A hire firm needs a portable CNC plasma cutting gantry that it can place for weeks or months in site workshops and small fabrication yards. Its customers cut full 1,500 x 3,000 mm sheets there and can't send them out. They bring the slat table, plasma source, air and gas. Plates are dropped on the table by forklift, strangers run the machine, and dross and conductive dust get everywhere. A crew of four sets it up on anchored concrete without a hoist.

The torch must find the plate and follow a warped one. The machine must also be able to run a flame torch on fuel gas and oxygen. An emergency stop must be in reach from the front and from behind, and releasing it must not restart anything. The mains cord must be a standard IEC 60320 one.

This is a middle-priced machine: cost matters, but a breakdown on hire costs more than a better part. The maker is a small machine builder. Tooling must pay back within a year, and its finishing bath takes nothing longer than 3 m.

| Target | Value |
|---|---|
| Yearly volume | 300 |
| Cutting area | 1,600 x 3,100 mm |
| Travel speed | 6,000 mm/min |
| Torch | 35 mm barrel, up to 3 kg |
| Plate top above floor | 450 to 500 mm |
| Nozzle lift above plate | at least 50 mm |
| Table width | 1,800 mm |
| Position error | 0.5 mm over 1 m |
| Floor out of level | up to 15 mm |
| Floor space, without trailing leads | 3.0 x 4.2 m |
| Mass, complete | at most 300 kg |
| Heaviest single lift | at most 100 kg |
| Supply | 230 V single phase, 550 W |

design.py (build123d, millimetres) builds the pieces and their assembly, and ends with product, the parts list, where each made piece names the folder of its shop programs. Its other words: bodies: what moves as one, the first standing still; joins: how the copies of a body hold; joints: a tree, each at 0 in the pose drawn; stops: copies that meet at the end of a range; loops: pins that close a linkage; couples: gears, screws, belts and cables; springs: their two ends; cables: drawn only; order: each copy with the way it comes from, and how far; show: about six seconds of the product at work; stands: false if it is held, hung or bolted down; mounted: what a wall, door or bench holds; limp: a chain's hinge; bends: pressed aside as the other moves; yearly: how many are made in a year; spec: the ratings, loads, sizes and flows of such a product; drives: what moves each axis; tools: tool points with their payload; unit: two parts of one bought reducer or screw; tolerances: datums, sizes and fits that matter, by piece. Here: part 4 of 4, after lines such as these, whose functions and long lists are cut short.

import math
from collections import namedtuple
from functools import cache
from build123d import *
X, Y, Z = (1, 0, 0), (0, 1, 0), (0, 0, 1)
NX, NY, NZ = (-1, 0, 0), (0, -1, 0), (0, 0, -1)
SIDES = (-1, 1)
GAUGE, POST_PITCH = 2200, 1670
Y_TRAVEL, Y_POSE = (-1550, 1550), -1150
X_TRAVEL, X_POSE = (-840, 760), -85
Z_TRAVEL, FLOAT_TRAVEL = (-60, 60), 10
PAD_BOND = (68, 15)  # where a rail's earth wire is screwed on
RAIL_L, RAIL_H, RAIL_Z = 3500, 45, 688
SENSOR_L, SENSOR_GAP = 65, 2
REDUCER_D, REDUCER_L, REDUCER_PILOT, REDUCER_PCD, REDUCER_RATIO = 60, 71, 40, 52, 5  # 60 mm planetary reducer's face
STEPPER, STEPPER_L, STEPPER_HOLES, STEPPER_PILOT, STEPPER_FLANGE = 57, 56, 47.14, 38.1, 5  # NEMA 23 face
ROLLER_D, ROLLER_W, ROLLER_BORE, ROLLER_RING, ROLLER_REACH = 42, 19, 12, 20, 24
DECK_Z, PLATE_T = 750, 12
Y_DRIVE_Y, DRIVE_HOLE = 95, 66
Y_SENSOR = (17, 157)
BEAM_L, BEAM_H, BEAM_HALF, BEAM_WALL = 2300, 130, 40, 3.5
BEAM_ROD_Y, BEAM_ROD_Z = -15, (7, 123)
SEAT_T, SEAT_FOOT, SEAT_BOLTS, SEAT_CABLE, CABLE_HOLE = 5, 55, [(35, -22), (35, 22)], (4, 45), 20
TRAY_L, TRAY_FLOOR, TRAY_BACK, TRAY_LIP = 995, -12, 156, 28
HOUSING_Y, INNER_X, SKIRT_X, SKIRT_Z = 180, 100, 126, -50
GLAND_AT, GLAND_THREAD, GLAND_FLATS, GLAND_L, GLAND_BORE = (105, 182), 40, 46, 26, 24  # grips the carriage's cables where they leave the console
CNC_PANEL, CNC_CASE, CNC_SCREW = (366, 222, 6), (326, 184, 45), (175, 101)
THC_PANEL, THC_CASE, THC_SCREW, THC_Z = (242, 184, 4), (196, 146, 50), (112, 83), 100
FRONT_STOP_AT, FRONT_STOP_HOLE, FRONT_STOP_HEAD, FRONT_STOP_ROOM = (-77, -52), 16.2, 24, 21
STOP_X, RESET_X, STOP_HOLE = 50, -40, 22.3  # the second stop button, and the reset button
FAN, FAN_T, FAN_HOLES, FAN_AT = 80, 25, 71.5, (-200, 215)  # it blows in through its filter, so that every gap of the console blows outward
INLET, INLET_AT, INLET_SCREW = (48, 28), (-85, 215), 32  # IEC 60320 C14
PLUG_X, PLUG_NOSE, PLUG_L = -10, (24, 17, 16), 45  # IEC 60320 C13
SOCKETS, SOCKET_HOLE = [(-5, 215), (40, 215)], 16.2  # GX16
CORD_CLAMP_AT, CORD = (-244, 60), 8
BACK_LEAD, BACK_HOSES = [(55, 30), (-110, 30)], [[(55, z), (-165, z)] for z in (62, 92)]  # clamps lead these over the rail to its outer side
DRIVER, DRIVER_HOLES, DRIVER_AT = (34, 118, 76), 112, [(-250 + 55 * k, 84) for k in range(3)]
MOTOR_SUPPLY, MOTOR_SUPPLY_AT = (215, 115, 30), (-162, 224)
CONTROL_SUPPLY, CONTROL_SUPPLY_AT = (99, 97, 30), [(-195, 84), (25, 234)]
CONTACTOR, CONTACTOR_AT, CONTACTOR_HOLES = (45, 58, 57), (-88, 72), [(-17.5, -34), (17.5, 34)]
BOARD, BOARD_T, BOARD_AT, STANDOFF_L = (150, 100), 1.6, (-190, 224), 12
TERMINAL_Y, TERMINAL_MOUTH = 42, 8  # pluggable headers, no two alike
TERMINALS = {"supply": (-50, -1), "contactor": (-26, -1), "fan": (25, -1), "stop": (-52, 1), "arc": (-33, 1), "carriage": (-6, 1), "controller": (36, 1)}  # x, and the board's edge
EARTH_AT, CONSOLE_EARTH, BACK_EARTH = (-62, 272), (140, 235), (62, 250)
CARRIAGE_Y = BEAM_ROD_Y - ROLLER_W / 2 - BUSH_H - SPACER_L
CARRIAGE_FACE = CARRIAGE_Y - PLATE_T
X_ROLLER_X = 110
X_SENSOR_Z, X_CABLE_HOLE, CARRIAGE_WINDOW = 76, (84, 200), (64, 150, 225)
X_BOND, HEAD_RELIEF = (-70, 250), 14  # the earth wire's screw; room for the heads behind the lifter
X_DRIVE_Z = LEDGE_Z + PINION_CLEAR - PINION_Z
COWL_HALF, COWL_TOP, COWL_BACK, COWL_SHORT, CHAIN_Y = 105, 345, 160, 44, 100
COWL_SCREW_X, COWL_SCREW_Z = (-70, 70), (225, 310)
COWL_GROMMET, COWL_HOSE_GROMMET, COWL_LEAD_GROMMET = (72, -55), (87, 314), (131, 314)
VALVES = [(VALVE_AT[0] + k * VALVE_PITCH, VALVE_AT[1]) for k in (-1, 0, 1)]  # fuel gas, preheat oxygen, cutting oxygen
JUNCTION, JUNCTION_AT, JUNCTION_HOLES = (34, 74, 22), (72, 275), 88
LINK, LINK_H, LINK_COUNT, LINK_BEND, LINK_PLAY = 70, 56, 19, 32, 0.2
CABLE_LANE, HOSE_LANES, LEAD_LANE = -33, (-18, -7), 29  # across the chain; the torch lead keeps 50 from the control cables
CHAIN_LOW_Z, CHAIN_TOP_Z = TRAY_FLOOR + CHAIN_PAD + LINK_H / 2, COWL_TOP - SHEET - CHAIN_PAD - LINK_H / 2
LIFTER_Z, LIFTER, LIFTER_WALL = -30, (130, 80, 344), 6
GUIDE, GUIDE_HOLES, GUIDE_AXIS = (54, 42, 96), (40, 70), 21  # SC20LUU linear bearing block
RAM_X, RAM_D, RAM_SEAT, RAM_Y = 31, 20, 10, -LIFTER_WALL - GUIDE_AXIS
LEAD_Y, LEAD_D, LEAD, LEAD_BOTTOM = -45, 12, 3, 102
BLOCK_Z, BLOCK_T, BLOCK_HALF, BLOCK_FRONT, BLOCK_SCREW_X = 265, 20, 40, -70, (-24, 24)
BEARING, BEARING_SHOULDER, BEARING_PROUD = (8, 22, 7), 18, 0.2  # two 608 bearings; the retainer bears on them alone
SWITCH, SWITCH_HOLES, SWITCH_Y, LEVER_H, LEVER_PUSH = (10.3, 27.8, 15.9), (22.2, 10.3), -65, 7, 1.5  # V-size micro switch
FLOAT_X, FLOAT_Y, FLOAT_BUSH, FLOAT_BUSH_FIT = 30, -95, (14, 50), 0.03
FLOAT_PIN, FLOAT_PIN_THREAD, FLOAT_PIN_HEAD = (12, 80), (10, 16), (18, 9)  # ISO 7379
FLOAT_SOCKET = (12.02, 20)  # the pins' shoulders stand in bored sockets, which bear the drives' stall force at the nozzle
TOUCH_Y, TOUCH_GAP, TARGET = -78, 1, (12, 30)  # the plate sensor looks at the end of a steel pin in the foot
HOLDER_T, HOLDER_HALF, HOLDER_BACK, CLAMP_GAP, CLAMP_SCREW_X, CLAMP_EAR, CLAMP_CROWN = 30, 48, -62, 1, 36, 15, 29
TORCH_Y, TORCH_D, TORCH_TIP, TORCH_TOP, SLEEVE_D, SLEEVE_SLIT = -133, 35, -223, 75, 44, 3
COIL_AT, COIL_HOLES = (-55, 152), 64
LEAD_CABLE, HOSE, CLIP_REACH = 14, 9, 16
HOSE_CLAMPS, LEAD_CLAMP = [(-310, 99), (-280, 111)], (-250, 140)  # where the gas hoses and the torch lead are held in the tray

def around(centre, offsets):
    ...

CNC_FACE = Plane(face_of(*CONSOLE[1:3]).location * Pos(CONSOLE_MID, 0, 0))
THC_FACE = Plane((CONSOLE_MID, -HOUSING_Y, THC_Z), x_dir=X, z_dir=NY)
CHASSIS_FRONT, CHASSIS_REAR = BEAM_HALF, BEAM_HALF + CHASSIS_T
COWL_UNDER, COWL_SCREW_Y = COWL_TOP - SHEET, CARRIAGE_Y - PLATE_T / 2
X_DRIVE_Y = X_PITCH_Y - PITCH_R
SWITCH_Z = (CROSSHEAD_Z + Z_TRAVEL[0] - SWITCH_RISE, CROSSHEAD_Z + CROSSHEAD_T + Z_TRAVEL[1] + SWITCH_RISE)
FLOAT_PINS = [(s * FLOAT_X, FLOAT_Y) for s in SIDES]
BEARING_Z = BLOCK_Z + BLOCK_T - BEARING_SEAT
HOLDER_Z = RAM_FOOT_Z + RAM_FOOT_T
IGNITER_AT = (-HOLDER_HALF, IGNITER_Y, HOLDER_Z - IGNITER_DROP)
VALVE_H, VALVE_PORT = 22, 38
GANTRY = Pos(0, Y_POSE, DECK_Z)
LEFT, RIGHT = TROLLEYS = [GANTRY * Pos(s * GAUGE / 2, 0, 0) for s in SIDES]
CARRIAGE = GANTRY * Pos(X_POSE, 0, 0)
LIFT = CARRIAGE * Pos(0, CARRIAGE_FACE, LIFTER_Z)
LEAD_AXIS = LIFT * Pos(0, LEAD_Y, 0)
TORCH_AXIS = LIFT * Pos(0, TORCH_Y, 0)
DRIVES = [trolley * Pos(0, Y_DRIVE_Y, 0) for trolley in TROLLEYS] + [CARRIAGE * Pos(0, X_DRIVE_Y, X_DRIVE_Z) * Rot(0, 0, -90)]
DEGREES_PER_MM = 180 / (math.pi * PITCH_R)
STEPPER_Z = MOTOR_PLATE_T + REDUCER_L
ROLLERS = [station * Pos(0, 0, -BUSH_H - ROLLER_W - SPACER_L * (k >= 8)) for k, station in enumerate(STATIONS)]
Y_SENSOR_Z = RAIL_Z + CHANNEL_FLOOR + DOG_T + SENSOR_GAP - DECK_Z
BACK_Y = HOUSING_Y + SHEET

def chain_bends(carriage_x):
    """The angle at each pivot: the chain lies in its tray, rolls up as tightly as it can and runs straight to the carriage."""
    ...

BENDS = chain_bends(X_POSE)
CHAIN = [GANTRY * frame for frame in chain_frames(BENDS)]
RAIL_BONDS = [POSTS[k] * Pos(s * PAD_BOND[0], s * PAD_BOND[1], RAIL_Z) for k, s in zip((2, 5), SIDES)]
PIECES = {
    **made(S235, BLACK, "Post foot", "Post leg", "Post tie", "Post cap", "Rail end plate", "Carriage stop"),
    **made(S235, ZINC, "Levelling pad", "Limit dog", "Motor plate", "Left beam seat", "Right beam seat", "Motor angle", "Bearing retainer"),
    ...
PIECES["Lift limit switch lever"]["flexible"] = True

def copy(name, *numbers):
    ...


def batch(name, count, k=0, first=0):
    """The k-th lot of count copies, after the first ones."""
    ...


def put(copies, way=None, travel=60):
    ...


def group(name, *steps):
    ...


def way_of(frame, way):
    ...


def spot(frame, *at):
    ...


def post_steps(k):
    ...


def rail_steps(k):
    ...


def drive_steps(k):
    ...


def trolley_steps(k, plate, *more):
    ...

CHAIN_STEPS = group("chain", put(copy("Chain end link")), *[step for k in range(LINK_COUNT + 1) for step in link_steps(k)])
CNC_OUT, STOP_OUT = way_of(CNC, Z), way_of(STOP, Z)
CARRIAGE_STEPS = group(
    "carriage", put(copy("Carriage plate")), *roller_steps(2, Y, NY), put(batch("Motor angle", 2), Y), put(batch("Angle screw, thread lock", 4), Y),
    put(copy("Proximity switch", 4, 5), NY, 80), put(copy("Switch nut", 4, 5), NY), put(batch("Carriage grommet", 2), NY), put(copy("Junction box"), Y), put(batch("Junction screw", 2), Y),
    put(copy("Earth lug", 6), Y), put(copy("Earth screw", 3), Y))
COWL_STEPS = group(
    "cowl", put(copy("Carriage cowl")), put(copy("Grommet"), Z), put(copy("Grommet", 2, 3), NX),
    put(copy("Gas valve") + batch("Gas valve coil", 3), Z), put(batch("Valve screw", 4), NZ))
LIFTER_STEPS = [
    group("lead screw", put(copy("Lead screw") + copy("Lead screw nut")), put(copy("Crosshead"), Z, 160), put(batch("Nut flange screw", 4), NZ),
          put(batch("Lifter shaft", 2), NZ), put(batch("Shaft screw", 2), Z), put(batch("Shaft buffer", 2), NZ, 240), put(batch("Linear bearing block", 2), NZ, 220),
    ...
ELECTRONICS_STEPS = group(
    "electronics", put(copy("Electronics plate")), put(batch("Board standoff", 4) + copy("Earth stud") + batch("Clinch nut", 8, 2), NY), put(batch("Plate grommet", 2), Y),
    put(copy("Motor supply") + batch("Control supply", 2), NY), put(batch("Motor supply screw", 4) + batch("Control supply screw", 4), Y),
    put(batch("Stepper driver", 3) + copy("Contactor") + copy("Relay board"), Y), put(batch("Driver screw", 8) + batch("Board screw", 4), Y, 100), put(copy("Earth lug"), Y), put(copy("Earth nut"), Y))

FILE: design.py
CONSOLE_STEPS = [
    group("outer side", put(copy("Console outer side")), put(batch("Clinch nut", 4, 2), X, 20), put(copy("Clinch nut", 13, 14), NY, 20)),
    group("inner side", put(copy("Console inner side")), put(copy("Clinch nut", 15, 16), NY, 20), put(copy("Earth stud", 2), X)),
    group("console", put(copy("Console shell")), put(batch("Clinch nut", 4), [-v for v in CNC_OUT], 20), put(batch("Clinch nut", 4, 1), Y, 20),
          put(["@outer side"], NX), put(["@inner side"], X), put(copy("Cable gland"), X), put(copy("Gland nut"), NX, 20), put(copy("Earth lug", 2), NX, 20), put(copy("Earth nut", 2), NX, 20),
          put(copy("Emergency stop button") + copy("Emergency stop head"), STOP_OUT), put(copy("Reset button"), STOP_OUT), put(batch("Stop button nut", 2), [-v for v in STOP_OUT], 50),
          put(copy("Vent panel"), NX), put(batch("Vent screw", 4), NX)),
    group("console back", put(copy("Console back")), put(batch("Clinch nut", 9, first=24) + copy("Fan"), NY), put(copy("Fan filter") + copy("Fan filter mat"), Y),
          put(copy("Mains inlet") + batch("Plasma socket", 2) + copy("Lead clip", 3, 4) + batch("Hose clamp", 4, first=2) + copy("Cord clamp") + copy("Earth stud", 3), Y),
          put(copy("Earth lug", 3), NY), put(copy("Earth nut", 3), NY), put(batch("Fan screw", 4) + batch("Inlet screw", 2) + batch("Clip screw", 7, first=1), Y), put(batch("Socket nut", 2), NY)),
    group("front panel", put([f"Height controller{part}-1" for part in ("", " keys", " display")]), put(copy("Front emergency stop button") + copy("Front emergency stop head"), NY), put(copy("Socket nut", 3), Y)),
    put(["@console"], Z, 420), put(batch("Console screw", 2), NX), put(batch("Console screw", 2, 1), X),
    put([f"CNC controller{part}-1" for part in ("", " keys", " face", " screen")], CNC_OUT, 80), put(batch("Panel screw", 4), CNC_OUT),
    put(["@front panel"], NY, 80), put(batch("Panel screw", 4, 1), NY),
    put(["@console back"], Y, 80), put(batch("Back screw", 6), Y), put(copy("Mains plug"), Y),
    group("far hood", put(copy("Far hood shell")), put(copy("Far hood inner side"), NX), put(copy("Far hood outer side"), X)),
    put(["@far hood"], Z, 220), put(copy("Hood screw", 1, 2), X), put(copy("Hood screw", 3, 4), Y),
]
BEAM_STEPS = [
    trolley_steps(0, "Console trolley plate", put(copy("Proximity switch", 1, 2), Z), put(copy("Switch nut", 1, 2), Z), put(copy("Console skirt"), NZ), put(batch("Skirt screw", 3), NZ)),
    trolley_steps(1, "Far trolley plate", put(copy("Proximity switch", 3), Z), put(copy("Switch nut", 3), Z)),
    CARRIAGE_STEPS,
    group("gantry", put(copy("Beam")), put(copy("Beam guide rod", 1), NZ, 30), put(copy("Beam guide rod", 2), Z, 30),
          put(copy("Beam slot nut", 1, 2, 5, 6), NX, 260), put(copy("Beam slot nut", 3, 4, 7, 8), X, 360),
          put(copy("Beam rack"), NY), put(batch("Rack screw", 6, 4), Z), put(copy("Limit dog", 3, 4), NY), put(batch("Dog screw", 4, 1), NY),
          put(copy("Chain tray", 1), Y), put(copy("Chain tray", 2), Y), put(batch("Tray screw, thread lock", 6), Y),
          put(batch("Hose clamp", 2) + copy("Lead clip", 2), Z), put(batch("Hose clamp screw", 3), Z), put(batch("Hose clamp nut", 3), NZ), put(["@carriage"], NX, 1250),
          put(batch("Carriage stop", 2), Z), put(batch("Stop screw, thread lock", 4), Z), put(copy("Buffer", 5), X, 30), put(copy("Buffer", 6), NX, 30),
          put(copy("Left beam seat"), NX), put(copy("Right beam seat"), X), put(batch("Beam end screw, thread lock", 4), NX), put(batch("Beam end screw, thread lock", 4, 1), X),
          put(copy("Seat grommet", 1), NX), put(copy("Seat grommet", 2), X),
          put(["@trolley 1"], NZ), put(["@trolley 2"], NZ), put(batch("Beam screw", 4), NZ)),
]
# On the rails, with both trolleys pushed to their buffers and the beam's diagonals equal, the seats are screwed tight, reamed and pinned.
SQUARING_STEPS = [put(batch("Seat washer", 4), Z), put(batch("Seat screw, thread lock", 4), Z), put(batch("Seat dowel", 4), Z)]
END_STEPS = [
    step for n, way in zip((1, 2, 3, 4), (NY, Y, NY, Y))
    for step in (put(copy("Rail end plate", n), way), put(batch("End plate screw, thread lock", 2, n - 1), way), put(copy("Buffer", n), [-v for v in way], 20))
]
TORCH_STEPS = [
    group("torch", put(copy("Plasma torch") + copy("Torch nozzle")), put(copy("Torch sleeve"), Z, 200), put(copy("Torch boot"), Z)),
    put(["@torch"], NY), put(copy("Clamp cap"), NY), put(batch("Clamp screw", 2), NY),
]
# The cables are laid before the covers close, and have no steps of their own
ORDER = [
    *[step for k in range(6) for step in post_steps(k)], *rail_steps(0), *rail_steps(1),
    *BEAM_STEPS, put(["@gantry"], NY, 820), *END_STEPS, *SQUARING_STEPS,
    ELECTRONICS_STEPS, put(["@electronics"], Z, 320), put(batch("Electronics plate screw", 4), Y), put(copy("Electronics plate screw", 5, 6), Z),
    *drive_steps(0), *drive_steps(1), *drive_steps(2), *CONSOLE_STEPS,
    CHAIN_STEPS, put(["@chain"], Z, 400), put(copy("Chain screw", 1, 2), NZ),
    COWL_STEPS, put(["@cowl"], Z, 200), put(copy("Cowl screw", 1, 2) + copy("Chain screw", 3, 4), Z), put(copy("Cowl screw", 3) + copy("Lead clip"), NX), put(copy("Clip screw"), NX),
    *LIFTER_STEPS, put(["@lifter"], NY, 100), put(batch("Lifter screw, thread lock", 4), NY, 100), *TORCH_STEPS,
]


def members(*steps):
    """The copies that these steps put."""
    return [c for step in steps for c in (members(*step["steps"]) if "steps" in step else step["put"]) if not c.startswith("@")]


DRIVE_NAMES = ("left Y", "right Y", "X")
ROLLER_NAMES = [f"{side} roller {n}" for side in DRIVE_NAMES for n in range(1, 5)]
LINK_NAMES = [f"chain link {k + 1}" for k in range(LINK_COUNT)]
CHAIN_BODIES = ["gantry", *LINK_NAMES, "carriage"]

INNER_BODIES = {
    "torch holder": members(LIFTER_STEPS[2], *TORCH_STEPS),
    "lifter slide": [*copy("Crosshead"), *copy("Lead screw nut"), *batch("Nut flange screw", 4), *batch("Lifter shaft", 2), *batch("Shaft buffer", 2), *batch("Shaft screw", 4), *copy("Lifter foot"),
                     *copy("Sensor target"), *batch("Float pin", 2), *batch("Float spring", 2)],
    "lead screw": [*copy("Lead screw"), *batch("Bearing inner ring", 2), *copy("Bearing nut"), *copy("Coupling"), *batch("Coupling grub screw, thread lock", 2), *copy("Lifter motor shaft")],
    **{f"{name} pinion": copy("Pinion", k + 1) + copy("Reducer output", k + 1) + batch("Pinion grub screw, thread lock", 2, k) for k, name in enumerate(DRIVE_NAMES)},
    **{f"{name} rotor": copy("Stepper rotor", k + 1) + copy("Reducer input", k + 1) + copy("Collar screw", k + 1) for k, name in enumerate(DRIVE_NAMES)},
    **{name: copy("Track roller outer ring", k + 1) for k, name in enumerate(ROLLER_NAMES)},
    **{name: copy("Chain link", k + 1) + batch("Chain pin", 2, k + 1) for k, name in enumerate(LINK_NAMES)},
}
TAKEN = {c for body in INNER_BODIES.values() for c in body}
ON_CARRIAGE = members(CARRIAGE_STEPS, COWL_STEPS, *LIFTER_STEPS, *drive_steps(2)) + batch("Cowl screw", 3) + batch("Lifter screw, thread lock", 4) + ["Lead clip-1", "Clip screw-1", "Chain end link-2", "Chain screw-3", "Chain screw-4"]
ON_GANTRY = members(*BEAM_STEPS, *SQUARING_STEPS, ELECTRONICS_STEPS, *drive_steps(0), *drive_steps(1), *CONSOLE_STEPS) + batch("Electronics plate screw", 6) + ["Chain end link-1", "Chain pin-1", "Chain pin-2", "Chain screw-1", "Chain screw-2"]
BODIES = {"frame": ["Rail-1"], "gantry": [c for c in ON_GANTRY if c not in TAKEN and c not in ON_CARRIAGE], "carriage": [c for c in ON_CARRIAGE if c not in TAKEN], **INNER_BODIES}
CARRIER = dict(zip(DRIVE_NAMES, ("gantry", "gantry", "carriage")))
AXIS_OF = dict(zip(DRIVE_NAMES, ("Y", "Y", "X")))
RACK_OF = ["Rail rack-1", "Rail rack-2", "Beam rack-1"]
ROD_OF = [f"Rail guide rod-{1 + k // 2}" for k in range(8)] + [f"Beam guide rod-{2 - k // 2}" for k in range(4)]


def hinge(name, on, frame):
    return {"name": name, "type": "hinge", "on": on, "moves": name, "at": spot(frame), "axis": way_of(frame, Z)}


JOINS = [
    # MIG fillet welds on the posts, TIG stitches on the housings
    *[[leg, f"Post {other}-{k + 1}", "weld"] for k in range(6) for leg in batch("Post leg", 2, k) for other in ("foot", "tie", "cap")],
    *[[f"{housing} shell-1", f"{housing} {side} side-1", "weld"] for housing in ("Console", "Far hood") for side in ("inner", "outer")],
    *[[f"Clinch nut-{n + 1}", f"Console {sheet}-1", "press"] for n, sheet in enumerate(["shell"] * 8 + ["outer side"] * 6 + ["inner side"] * 2)],
    *[[c, "Console back-1", "press"] for c in batch("Clinch nut", 9, first=24)],
    *[[c, "Electronics plate-1", "press"] for c in batch("Board standoff", 4) + copy("Earth stud") + batch("Clinch nut", 8, 2)],
    ["Earth stud-2", "Console inner side-1", "press"], ["Earth stud-3", "Console back-1", "press"],
    ["Mains plug-1", "Mains inlet-1", "press"],  # its contacts grip the inlet's pins, and it pulls out by hand
    *[[f"Shaft buffer-{n}", f"Lifter shaft-{n}", "press"] for n in (1, 2)],  # rubber, stretched over the shaft
    *[[c, "Torch holder-1", "press"] for c in batch("Float bush", 2)], ["Sensor target-1", "Lifter foot-1", "press"],
    *[[c, f"{plate} trolley plate-1", "press"] for k, plate in enumerate(("Console", "Far")) for c in batch("Seat dowel", 2, k)],
    *[[c, f"Rail-{k + 1}", "crimp"] for k in range(2) for c in batch("Rail guide rod", 2, k)], *[[c, "Beam-1", "crimp"] for c in batch("Beam guide rod", 2)],  # rolled in
    *[[pin, f"Chain link-{k}" if k else "Chain end link-1", "press"] for k in range(LINK_COUNT + 1) for pin in batch("Chain pin", 2, k)],  # as sold, each pin snaps into its link
    *[[f"Stepper rotor-{n}", f"Reducer input-{n}", "clamp"] for n in (1, 2, 3)],
    ["Plasma torch-1", "Torch sleeve-1", "clamp"], ["Torch sleeve-1", "Clamp cap-1", "clamp"],
    ["Torch boot-1", "Plasma torch-1", "press"],  # rubber, stretched over the barrel
]


def station(body, frame, at, way):
    return [body, spot(frame, *Vector(at)), way_of(frame, Vector(way).normalized())]


def laid(body, frame, d, *corners):
    """Straight runs between the corners, with bends of four diameters' radius where there is room."""
    corners = [Vector(c) for c in corners]
    legs = [b - a for a, b in zip(corners, corners[1:])]
    room = [leg.length * (0.9 if k in (0, len(legs) - 1) else 0.48) for k, leg in enumerate(legs)]
    way = [station(body, frame, corners[0], legs[0])]
    for k, (before, after) in enumerate(zip(legs, legs[1:])):
        reach = min(4 * d * math.tan(math.radians(before.get_angle(after) / 2)), room[k], room[k + 1])
        way += [station(body, frame, corners[k + 1] + leg.normalized() * s * reach, leg) for s, leg in zip(SIDES, (before, after))]
    return way + [station(body, frame, corners[-1], legs[-1])]


def hung(body, frame, *points):
    """A free curve through the points."""
    points = [Vector(p) for p in points]
    legs = [(b - a).normalized() for a, b in zip(points, points[1:])]
    return [station(body, frame, p, a + b) for p, a, b in zip(points, [legs[0], *legs], [*legs, legs[-1]])]


def cable(d, *runs, finish="black rubber"):
    return {"d": d, "finish": finish, "through": [point for run in runs for point in run]}


def in_console(d, *corners, finish="grey plastic"):
    return cable(d, laid("gantry", LEFT, d, *corners), finish=finish)


def on_cross_slide(d, *corners):
    return cable(d, laid("carriage", CARRIAGE, d, *corners))


def through_chain(y, z):
    return [station(body, link, (LINK / 2, y, z), X) for body, link in zip(CHAIN_BODIES, CHAIN)]


def behind_cnc(u):
    """Out of a plug in the controller's back."""
    return [CNC_FACE.from_local_coords((u, -60, -CNC_CASE[2] - out)) for out in (0, 45)]


def behind_thc(x, z, out=35):
    return [(x, THC_CASE[2] - HOUSING_Y + y, z) for y in (0, out)]


def terminal(name, out=22):
    """Out of a terminal block of the relay board."""
    x, edge = TERMINALS[name]
    return [(BOARD_AT[0] - x, CHASSIS_FRONT + STANDOFF_L + BOARD_T + 4, BOARD_AT[1] + edge * (TERMINAL_Y + TERMINAL_MOUTH + z)) for z in (0, out)]


def driver_plug(k, z, out=24):
    return [(DRIVER_AT[k][0] + 5, CHASSIS_REAR + DRIVER[2] + y, z) for y in (0, out)]


def supply_screw(at, size, z, out=32):
    return [(at[0] + size[0] / 2 - 7, CHASSIS_FRONT - size[2] + 12 - y, z) for y in (0, out)]


def motor_supply(z, out=32):
    return supply_screw(MOTOR_SUPPLY_AT, MOTOR_SUPPLY, z, out)


def control_supply(k, z, out=32):
    return supply_screw(CONTROL_SUPPLY_AT[k], CONTROL_SUPPLY, z, out)


def junction(x, z, out=28):
    return [(JUNCTION_AT[0] + x, CARRIAGE_Y + JUNCTION[2] + y, z) for y in (0, out)]


CHAIN_EXIT_X, CHAIN_CABLE_Y, FLOOR_Z = -85, CHAIN_Y + CABLE_LANE, -DECK_Z


def to_carriage(k, inside, *end, d=7, finish="black rubber"):
    """Out of the console's gland, over a service loop into the tray, and through the chain."""
    y, z, lane, level = [(111, 187, 70, -9), (99, 187, 62, 0), (107, 175, 54, 9), (97, 177, 47, 16)][k]
    floor = TRAY_FLOOR + d / 2
    return cable(d, laid("gantry", LEFT, d, *inside, (50, y, z), (INNER_X + GLAND_L, y, z)),
                 hung("gantry", GANTRY, (-935, y, z - 18), (-880, y, z - 46), (-838, y, z - 26), (-795, y, z), (-755, y, z - 35), (-725, lane + 10, 50)),
                 laid("gantry", GANTRY, d, (-640, lane, floor), (-200, lane, floor)), through_chain(CABLE_LANE, level), laid("carriage", CARRIAGE, d, (-35, CHAIN_CABLE_Y, CHAIN_TOP_Z - level), (CHAIN_EXIT_X, CHAIN_CABLE_Y, CHAIN_TOP_Z - level), *end), finish=finish)


def from_outside(d, back_clamps, tray_clamp, rise_x, lane):
    """Through the clamps on the console's back, over the tray's lip, along the tray, through its clamp there, and through the chain."""
    (inner, z), (outer, _) = back_clamps
    (x, y), wall, floor = tray_clamp, BACK_Y + d / 2 + 1.5, TRAY_FLOOR + d / 2 + 1.5
    return [*laid("gantry", LEFT, d, (outer - 8, wall, z), (inner + 8, wall, z)),
            *hung("gantry", GANTRY, (-985, wall, z + 3), (-935, wall - 8, z + 10), (rise_x - 90, TRAY_BACK - 2, (z + 65) / 2), (rise_x - 30, y + 4, 22), (rise_x + 25, y, floor + 5)),
            *laid("gantry", GANTRY, d, (rise_x + 90, y, floor), (x + 10, y, floor)), *through_chain(lane, 0)]


def gas_hose(k):
    """Fuel gas, then oxygen: it trails on the floor outside the left rail, far from the cut, and ends at its inlet of the valves."""
    lane, (x, y), z = CHAIN_Y + HOSE_LANES[k], VALVES[k], COWL_TOP + VALVE_H / 2
    drop, ground = -212 - 22 * k, FLOOR_Z + HOSE / 2
    return cable(HOSE, hung("gantry", LEFT, (drop - 300, 900, ground), (drop - 90, 640, ground), (drop - 20, 420, ground + 25), (drop, 270, ground + 220), (drop, 205, -150), (drop, 190, BACK_HOSES[k][1][1] - 50)),
                 from_outside(HOSE, BACK_HOSES[k], HOSE_CLAMPS[k], -700 - 60 * k, HOSE_LANES[k]),
                 laid("carriage", CARRIAGE, HOSE, (-70, lane, COWL_HOSE_GROMMET[1]), (-152, lane, COWL_HOSE_GROMMET[1]), (-152, lane + 20, 385 + 12 * k), (x, lane + 30, 385 + 12 * k),
                      (x, y + VALVE_PORT + 30, z), (x, y + VALVE_PORT, z)))


def rail_earth(bond, side):
    """From a levelling pad down the back of its post, to the site's earth rod"""
    return cable(4, laid("frame", bond, 4, (0, 4, 2.5), (0, 125 - side * PAD_BOND[1], 2.5), (0, 150, 2 - RAIL_Z), (0, 330, 2 - RAIL_Z)), finish=EARTH)


LEAD_X, LEAD_Z = -COWL_HALF - LEAD_CABLE / 2 - 1.5, COWL_SCREW_Z[1] - CLIP_REACH
INLET_BACK, SOCKET_BACK, CONTACTOR_FRONT = BACK_Y - 45, BACK_Y - 16, CHASSIS_REAR + CONTACTOR[2]
MOTOR_LEAD_Z, SENSOR_TOP, EARTH = STEPPER_Z + STEPPER_L - 8, Y_SENSOR_Z + SENSOR_L, "#9bc53d plastic"
CORD_X, CORD_CLAMP = INLET_AT[0] - PLUG_X, (CORD_CLAMP_AT[0] - CLIP_REACH, BACK_Y + CORD / 2 + 1.5)
FRONT_STOP_BACK = [THC_FACE.from_local_coords((*FRONT_STOP_AT, -30 - out)) for out in (0, 50)]
FAR_MOTOR_WAY, FAR_SWITCH_WAY = around(SEAT_CABLE, [(3, 0), (-3.5, 0)])

# Supply: 230 V, 6 A fused and switched in the inlet -> two control supplies, and contactor poles 1 and 2 (live and neutral) -> motor supply, which limits its own inrush
#         earth -> studs on plate, console and back, and the height controller; beam and trolleys take it through the plate's screws, in bare threads;
#         2.5 mm2 through the chain -> carriage, cowl, valves and lifter, and on in the igniter's lead to the holder; each rail has a wire to the site's earth rod
#         36 V 9.7 A, motor supply, 1.5 mm2 -> three DM542 drivers (4.2 A each at most) -> steppers (3 A), 0.75 mm2
#         24 V 3.2 A, control supply 1 -> CNC controller (1.3 A) and relay board (1.3 A, fused at 2 A: contactor, fan, relays, three gas valves, ignition, X switches, step inputs)
#         24 V 3.2 A, control supply 2, isolated -> contactor pole 3 -> height controller -> lifter motor (2 A at most), plate sensor
# Left Y stepper: driver 3, in the console. Right Y stepper: driver 2, through the beam. X stepper: driver 1, through the chain. None has a brake or encoder.
# The step cable has its own step and direction cores for each driver, so each Y motor homes on its own switch, which squares the gantry.
# Y switches (left home, left end, right home): CNC inputs. X switches: junction box -> chain -> relay board -> CNC inputs. Lift limit switches: in the lifter motor's leads.
# The plate sensor conducts while the holder is seated: 1.2 mm of float, a broken wire or a pulled plug all end the descent.
# Stop: the front and the rear button in series feed the board's safe rail through a holding relay. Either drops the contactor, the arc and ignition relays and the gas valves,
#       takes the drivers' step inputs off their supply, and opens READY, which the board holds at 0 V while all is well. Releasing the button starts nothing:
#       the reset button does, through the contactor's mirror contact, so a welded pole bars the restart. The fan runs off the board.
# Cutting current and air come from the user's plasma source through the yellow lead; the two sockets take its start contact and its divided arc voltage.
# The gas valves and the igniter serve a flame torch, whose own three hoses screw onto the valves' outlets; with the plasma torch in the clamp, these are capped.
CABLES = [
    # mains and earth
    cable(CORD, laid("gantry", LEFT, CORD, (CORD_X, BACK_Y + PLUG_L, INLET_AT[1]), (CORD_X, BACK_Y + 85, INLET_AT[1]), (CORD_CLAMP[0], BACK_Y + 70, 165), (*CORD_CLAMP, 105), (*CORD_CLAMP, CORD_CLAMP_AT[1] - 10)),
          hung("gantry", LEFT, (-258, 182, -40), (-215, 150, -260), (-175, 90, -500), (-170, -100, FLOOR_Z + 60), (-190, -330, FLOOR_Z + 4),
               (-250, -480, FLOOR_Z + 4), (-365, -345, FLOOR_Z + 4), (-650, -250, FLOOR_Z + 4))),
    in_console(6, (-97, INLET_BACK, 215), (-97, 110, 215), (-97, 110, 152), (-97, -40, 152), *control_supply(1, 200, 62)[::-1], finish="black rubber"),
    in_console(5, *control_supply(1, 212, 80), (-125, -45, 110), *control_supply(0, 60, 50)[::-1], finish="black rubber"),
    in_console(6, (-85, INLET_BACK, 208), (-85, 116, 208), (-68, 128, 150), (-70, 122, 92), (-70, CONTACTOR_FRONT, 92), finish="black rubber"),
    in_console(6, (-82, CONTACTOR_FRONT, 92), (-82, 127, 92), (-88, 127, 146), (-88, -25, 146), *motor_supply(185, 47)[::-1], finish="black rubber"),
    in_console(3, (-72, INLET_BACK, 215), (-72, 100, 215), (EARTH_AT[0], 44, 235), (EARTH_AT[0], 44, EARTH_AT[1] - 4), finish=EARTH),
    in_console(3, (EARTH_AT[0] + 4, 44, EARTH_AT[1]), (40, 44, EARTH_AT[1]), (96.5, CONSOLE_EARTH[0], 265), (96.5, CONSOLE_EARTH[0], CONSOLE_EARTH[1] + 4), finish=EARTH),
    in_console(3, (96.5, CONSOLE_EARTH[0] + 4, CONSOLE_EARTH[1]), (96.5, 162, CONSOLE_EARTH[1]), (76, 178, 240), (BACK_EARTH[0] + 3, 178, BACK_EARTH[1] - 3), finish=EARTH),
    in_console(3, *behind_thc(-10, 105), (14, -55, 149), (14, 62, 149), (-40, 44, 245), (EARTH_AT[0] + 3, 44, EARTH_AT[1] - 3), finish=EARTH),
    to_carriage(3, [(EARTH_AT[0] + 4, 44.5, EARTH_AT[1] - 2), (-20, 48, 250), (20, 97, 177)], (CHAIN_EXIT_X, 20, 285), (-93, -70, 280), (X_BOND[0], CARRIAGE_Y + 2.5, 280), (X_BOND[0], CARRIAGE_Y + 2.5, X_BOND[1] + 4), d=4, finish=EARTH),
    *[rail_earth(bond, s) for bond, s in zip(RAIL_BONDS, SIDES)],
    # 36 V and the steppers
    in_console(6, *motor_supply(230, 75), (-90, -53, 136), (-90, 108, 136), (-112, 140, 110), *driver_plug(2, 46)[::-1], finish="red plastic"),
    *[in_console(5, *driver_plug(k + 1, z), *driver_plug(k, z)[::-1], finish="red plastic") for k, z in ((1, 55), (0, 46))],
    in_console(6, *driver_plug(2, 70, 42), (-55, 160, MOTOR_LEAD_Z), (-55, Y_DRIVE_Y, MOTOR_LEAD_Z), (-STEPPER / 2, Y_DRIVE_Y, MOTOR_LEAD_Z)),
    in_console(6, *driver_plug(1, 70, 48), (-97, 155, 131), (-97, FAR_MOTOR_WAY[0], 131), (-97, *FAR_MOTOR_WAY), (GAUGE + 85, *FAR_MOTOR_WAY), (GAUGE + 85, Y_DRIVE_Y, MOTOR_LEAD_Z), (GAUGE + STEPPER / 2, Y_DRIVE_Y, MOTOR_LEAD_Z)),
    to_carriage(0, [*driver_plug(0, 70, 29), (-245, 147, 162), (0, 147, 162)], (CHAIN_EXIT_X, X_DRIVE_Y, CHAIN_TOP_Z + 9), (CHAIN_EXIT_X, X_DRIVE_Y, X_DRIVE_Z + MOTOR_LEAD_Z), (-STEPPER / 2, X_DRIVE_Y, X_DRIVE_Z + MOTOR_LEAD_Z)),
    # 24 V and signals in the console
    in_console(5, *control_supply(0, 100, 100), *behind_cnc(-60)[::-1]),
    in_console(5, *control_supply(0, 120, 37), (-104, -15, 135), (-104, 95, 135), *terminal("supply", 26)[::-1]),
    in_console(4, *control_supply(1, 235, 72), (-98, -50, 144), (-98, 132, 144), (-98, 132, 76), (-98, CONTACTOR_FRONT, 76), finish="red plastic"),
    in_console(4, (-98, CONTACTOR_FRONT, 95), (-98, 118, 95), (-98, 118, 139), (-98, -62, 139), *behind_thc(-30, 95, 45)[::-1], finish="red plastic"),
    in_console(5, *behind_cnc(-90), *behind_thc(-182, 110, 52)[::-1]),
    in_console(5, *behind_cnc(-14), (-106, -40, 147), (-106, 142, 147), *driver_plug(2, 120)[::-1]),
    *[in_console(5, *driver_plug(k + 1, z), *driver_plug(k, z)[::-1]) for k, z in ((1, 106), (0, 120))],
    in_console(6, *[CNC_FACE.from_local_coords((-130, CNC_CASE[1] / 2 + out, -30)) for out in (0, 18)], *terminal("controller", 51)[::-1]),
    in_console(4, *terminal("contactor"), (-164, 128, 154), (-116, 128, 154), (-104, 122, 85), (-104, CONTACTOR_FRONT, 85)),
    in_console(3, *terminal("fan"), (-215, 167, 152), (-215, 167, FAN_AT[1] - FAN / 2)),
    in_console(5, *terminal("stop", 28), (-100, 114, 287), (RESET_X - 10, 114, 287)),
    in_console(4, (RESET_X + 10, 114, 287), (STOP_X - 10, 114, 287)),
    in_console(4, *FRONT_STOP_BACK, (-109, -30, 141), (-109, 85, 141), (-109, 85, 250), (-75, 108, 280), (RESET_X - 10, 110, 282)),
    in_console(4, *terminal("arc"), (-158, 100, 293), (SOCKETS[0][0], 130, SOCKETS[0][1]), (SOCKETS[0][0], SOCKET_BACK, SOCKETS[0][1])),
    in_console(5, *behind_thc(-10, 120), (27, -55, 160), (27, 122, 160), (SOCKETS[1][0], 130, SOCKETS[1][1]), (SOCKETS[1][0], SOCKET_BACK, SOCKETS[1][1])),
    in_console(4, (Y_SENSOR[0], -Y_SENSOR[1], SENSOR_TOP), (Y_SENSOR[0], -Y_SENSOR[1], 80), (40, -75, 120), *behind_cnc(132)[::-1]),
    in_console(4, (*Y_SENSOR, SENSOR_TOP), (*Y_SENSOR, 149), (26, 110, 149), (26, -40, 149), (58, -65, 140), *behind_cnc(150)[::-1]),
    in_console(4, (GAUGE + Y_SENSOR[0], -Y_SENSOR[1], SENSOR_TOP), (GAUGE + Y_SENSOR[0], -Y_SENSOR[1], 75), (GAUGE + 85, -70, 60), (GAUGE + 85, *FAR_SWITCH_WAY), (-85, *FAR_SWITCH_WAY), (-85, -70, 80), *behind_cnc(20)[::-1]),
    # to the carriage and on it
    to_carriage(1, [*behind_thc(-10, 135), (14, -50, 161), (14, 75, 161)], (CHAIN_EXIT_X, -15, CHAIN_TOP_Z), *junction(8, 302, 63)[::-1]),
    to_carriage(2, [*terminal("carriage", 42), (-10, 75, 314), (10, 105, 190)], (CHAIN_EXIT_X, -25, CHAIN_TOP_Z - 9), *junction(-8, 292, 53)[::-1]),
    cable(6, laid("carriage", CARRIAGE, 6, *junction(-2, 283, 22), (70, -46, 400)), hung("carriage", CARRIAGE, (48, -52, 440), (-20, -70, 462), (-70, -105, 462), (-64, -143, 470), (-29, -148, 473))),
    *[on_cross_slide(4, *junction(-12 + 3 * k, 305 - 7 * k, 16 + 6 * k), (60 + 3 * k, -62 + 6 * k, 404 - 11 * k), (x, -62, 404 - 11 * k), (x, y - 19, 404 - 11 * k)) for k, (x, y) in enumerate(VALVES)],
    on_cross_slide(4, *junction(4, 295, 16), (76, -62, 385), (46, -168, 375), (46, -168, 290), (53, -168, 272), (53, -168, LIFTER_Z + SWITCH_Z[1] + SWITCH[2] / 2)),
    on_cross_slide(4, *junction(10, 250, 18), (87, -55, 200), (87, -130, 200), (X_ROLLER_X, -135, 130), (X_ROLLER_X, -135, X_SENSOR_Z), (X_ROLLER_X, -112, X_SENSOR_Z)),
    on_cross_slide(4, *junction(-12, 245, 55), (-87, -13, 235), (-87, -50, 200), (-87, -130, 200), (-X_ROLLER_X, -135, 130), (-X_ROLLER_X, -135, X_SENSOR_Z), (-X_ROLLER_X, -112, X_SENSOR_Z)),
    on_cross_slide(4, *junction(4, 243, 18), (83, -55, 203), (83, -145, 203), (83, -145, LIFTER_Z + COIL_AT[1] + 25)),
    on_cross_slide(4, *junction(-3, 250, 24), (82, -48, 197), (82, -125, 197), (75, -203, 150), (54, -203, LIFTER_Z + SWITCH_Z[0]), (54, -181, LIFTER_Z + SWITCH_Z[0])),
    cable(4, laid("carriage", CARRIAGE, 4, *junction(-12, 255, 48), (-81, -20, 245), (-81, -56, 200), (-81, -125, 200), (-74, -200, 160), (-74, -204, 70)),
          hung("torch holder", CARRIAGE, (-90, -215, -30), (-78, -215, -62), (-48, -212, -55), (-34, -205, -18), (-12, -194, -14), (0, -190, -35), (0, CARRIAGE_FACE + TOUCH_Y, LIFTER_Z + HOLDER_Z + TOUCH_GAP + SENSOR_L))),
    # the igniter's lead has a live and an earth core
    cable(6, hung("carriage", CARRIAGE, (83, -157, LIFTER_Z + COIL_AT[1] - 25), (83, -157, 50), (85, -150, -40)),
          hung("torch holder", CARRIAGE, (85, -125, -135), (40, -100, -185)),
          laid("torch holder", LIFT * Pos(IGNITER_AT), 6, (0, 77, 0), (-85, 77, 0), (-85, 0, 0), (-52, 0, 0))),
    gas_hose(0), gas_hose(1),
    # The torch lead comes up outside the left rail and runs through the chain; it is clamped at the cowl, and its arch gives the lifter's stroke.
    cable(LEAD_CABLE, hung("gantry", LEFT, (-700, -200, FLOOR_Z + 7), (-500, -228, FLOOR_Z + 7), (-280, -240, FLOOR_Z + 7), (-160, -320, -715), (-112, -345, -650), (-110, -220, -590), (-135, 10, -460), (-178, 180, -250),
                           (-168, 190, -85), (-165, 190, -18)),
          from_outside(LEAD_CABLE, BACK_LEAD, LEAD_CLAMP, -775, LEAD_LANE),
          laid("carriage", CARRIAGE, LEAD_CABLE, (-60, *COWL_LEAD_GROMMET), (-145, *COWL_LEAD_GROMMET), (-145, COWL_LEAD_GROMMET[0], 215), (-135, 10, 245)),
          laid("carriage", CARRIAGE, LEAD_CABLE, (LEAD_X, COWL_SCREW_Y + 12, LEAD_Z), (LEAD_X, COWL_SCREW_Y - 12, LEAD_Z)),
          hung("torch holder", CARRIAGE, (-108, -215, 300), (-72, -280, 288), (-18, -275, 226)), hung("torch holder", TORCH_AXIS, (0, 0, TORCH_TOP + 80), (0, 0, TORCH_TOP)), finish="#e0a820 rubber"),
]


def go(x, y, seconds):
    """One block of the cutting program; the chain rolls along with the carriage."""
    chain = {name: round(bend - drawn, 3) for name, bend, drawn in [*zip(LINK_NAMES, chain_bends(X_POSE + x), BENDS)][1:-1]}
    return {"move": {"X": round(x, 3), "Y": round(y, 3), **chain}, "seconds": seconds, "steady": True}


def half_circle(centre_y, start):
    return [go(CUT_R * math.cos(a), centre_y + CUT_R * math.sin(a), 0.06) for a in (math.radians(start - 7.5 * k) for k in range(1, 25))]


CUT_R, CUT_Y = 420, (100, 1500)
APPROACH = [go(-CUT_R * k / 8, CUT_Y[0] * k / 8, 0.08) for k in range(9)]
SHOW = [
    {"move": {"Z": 40}, "seconds": 0.3}, *APPROACH[1:], {"move": {"Z": -50}, "seconds": 0.5},
    go(-CUT_R, CUT_Y[1], 0.8), *half_circle(CUT_Y[1], 180), go(CUT_R, CUT_Y[0], 0.8), *half_circle(CUT_Y[0], 0),
    {"move": {"Z": 0}, "seconds": 0.4}, *APPROACH[-2::-1],
]

product = {
    "name": "Portable gantry CNC plasma cutting machine",
    "yearly": 300,
    "pieces": PIECES,
    "bodies": BODIES,
    "joins": JOINS,
    "joints": [
        {"name": "Y", "type": "slide", "on": "frame", "moves": "gantry", "at": spot(GANTRY), "axis": Y, "range": [end - Y_POSE for end in Y_TRAVEL]},
        {"name": "X", "type": "slide", "on": "gantry", "moves": "carriage", "at": spot(CARRIAGE, 0, BEAM_ROD_Y, BEAM_H / 2), "axis": X, "range": [end - X_POSE for end in X_TRAVEL]},
        {"name": "Z", "type": "slide", "on": "carriage", "moves": "lifter slide", "at": spot(LIFT, 0, RAM_Y, GUIDE[2] / 2), "axis": Z, "range": list(Z_TRAVEL)},
        {"name": "float", "type": "slide", "on": "lifter slide", "moves": "torch holder", "at": spot(LIFT, 0, FLOAT_Y, HOLDER_Z), "axis": Z, "range": [0, FLOAT_TRAVEL]},
        hinge("lead screw", "carriage", LEAD_AXIS * Pos(0, 0, BEARING_Z + BEARING[2])),
        *[hinge(f"{name} pinion", CARRIER[name], drive * Pos(0, 0, 12)) for name, drive in zip(DRIVE_NAMES, DRIVES)],
        *[hinge(f"{name} rotor", CARRIER[name], drive * Pos(0, 0, STEPPER_Z)) for name, drive in zip(DRIVE_NAMES, DRIVES)],
        *[hinge(name, CARRIER[DRIVE_NAMES[k // 4]], at * Pos(0, 0, ROLLER_W / 2)) for k, (name, at) in enumerate(zip(ROLLER_NAMES, ROLLERS))],
        # A chain pivot goes from straight to LINK_BEND, and a little further each way by the play of its shoulders.
        *[{**hinge(name, CHAIN_BODIES[k], CHAIN[k + 1]), "axis": NY, "range": [-0.5 - BENDS[k], LINK_BEND + 1 - BENDS[k]], "limp": True} for k, name in enumerate(LINK_NAMES)],
    ],
    "loops": [{"between": CHAIN_BODIES[-2:], "at": spot(CHAIN[-1]), "axis": Y}],
    "couples": [
        *[{"follows": f"{name} pinion", "drive": AXIS_OF[name], "ratio": DEGREES_PER_MM, "between": [f"Pinion-{k + 1}", RACK_OF[k]]} for k, name in enumerate(DRIVE_NAMES)],
        *[{"follows": f"{name} rotor", "drive": f"{name} pinion", "ratio": REDUCER_RATIO, "between": [f"Reducer input-{k + 1}", f"Reducer output-{k + 1}"], "unit": True} for k, name in enumerate(DRIVE_NAMES)],
        {"follows": "lead screw", "drive": "Z", "ratio": -360 / LEAD, "between": ["Lead screw-1", "Lead screw nut-1"], "unit": True},
        *[{"follows": name, "drive": AXIS_OF[DRIVE_NAMES[k // 4]], "friction": True, "between": [f"Track roller outer ring-{k + 1}", ROD_OF[k]]} for k, name in enumerate(ROLLER_NAMES)],
    ],
    "stops": [{"joint": "float", "at": 0, "between": ["Torch holder-1", "Lifter foot-1"]}, {"joint": "float", "at": FLOAT_TRAVEL, "between": ["Float bush-1", "Float pin-1"]}],
    "springs": [{"copy": f"Float spring-{k + 1}", "from": ["torch holder", spot(LIFT, x, y, HOLDER_Z + HOLDER_T)], "to": ["lifter slide", spot(LIFT, x, y, HOLDER_Z - FLOAT_SOCKET[1] + FLOAT_PIN[1])]} for k, (x, y) in enumerate(FLOAT_PINS)],
    "bends": [[lever, "Crosshead-1"] for lever in batch("Lift limit switch lever", 2)],
    # Steppers: 0.8 N m running and 1.2 N m at most, through 5:1 at 95% to a 15 mm pitch radius. Lifter: 0.33 N m rated and 0.6 at most, on a self-locking Tr12 x 3 at 40%.
    "drives": [
        {"joint": "Y", "by": ["Stepper motor-1", "Stepper rotor-1"], "rated": 250, "peak": 380, "speed": 100},
        {"joint": "Y", "by": ["Stepper motor-2", "Stepper rotor-2"], "rated": 250, "peak": 380, "speed": 100},
        {"joint": "X", "by": ["Stepper motor-3", "Stepper rotor-3"], "rated": 250, "peak": 380, "speed": 100},
        {"joint": "Z", "by": ["Lifter motor-1", "Lifter motor shaft-1"], "rated": 280, "peak": 500, "speed": 25},
    ],
    "tools": [{"on": "Torch nozzle-1", "at": spot(TORCH_AXIS, 0, 0, TORCH_TIP), "payload_kg": 3}],
    "cables": CABLES,
    "order": ORDER,
    "show": SHOW,
    "stands": False,
    "mounted": batch("Post foot", 6),  # the floor anchors that hold the gauge belong to the site
    "tolerances": {
        **{axle: {"features": [{"at": [ROLLER_BORE / 2, 0, ROLLER_W / 2], "size": "h7"}]} for axle in ("Trolley axle", "Carriage axle")},
        "Bearing block": {"features": [{"at": [BEARING[1] / 2, LEAD_Y, BLOCK_T - BEARING[2]], "size": "H7"}]},
        "together": [["Left beam seat", "Console trolley plate"], ["Right beam seat", "Far trolley plate"]],
    },
    "spec": {"grams": 250000, "volts": 230, "watts": 550},
}
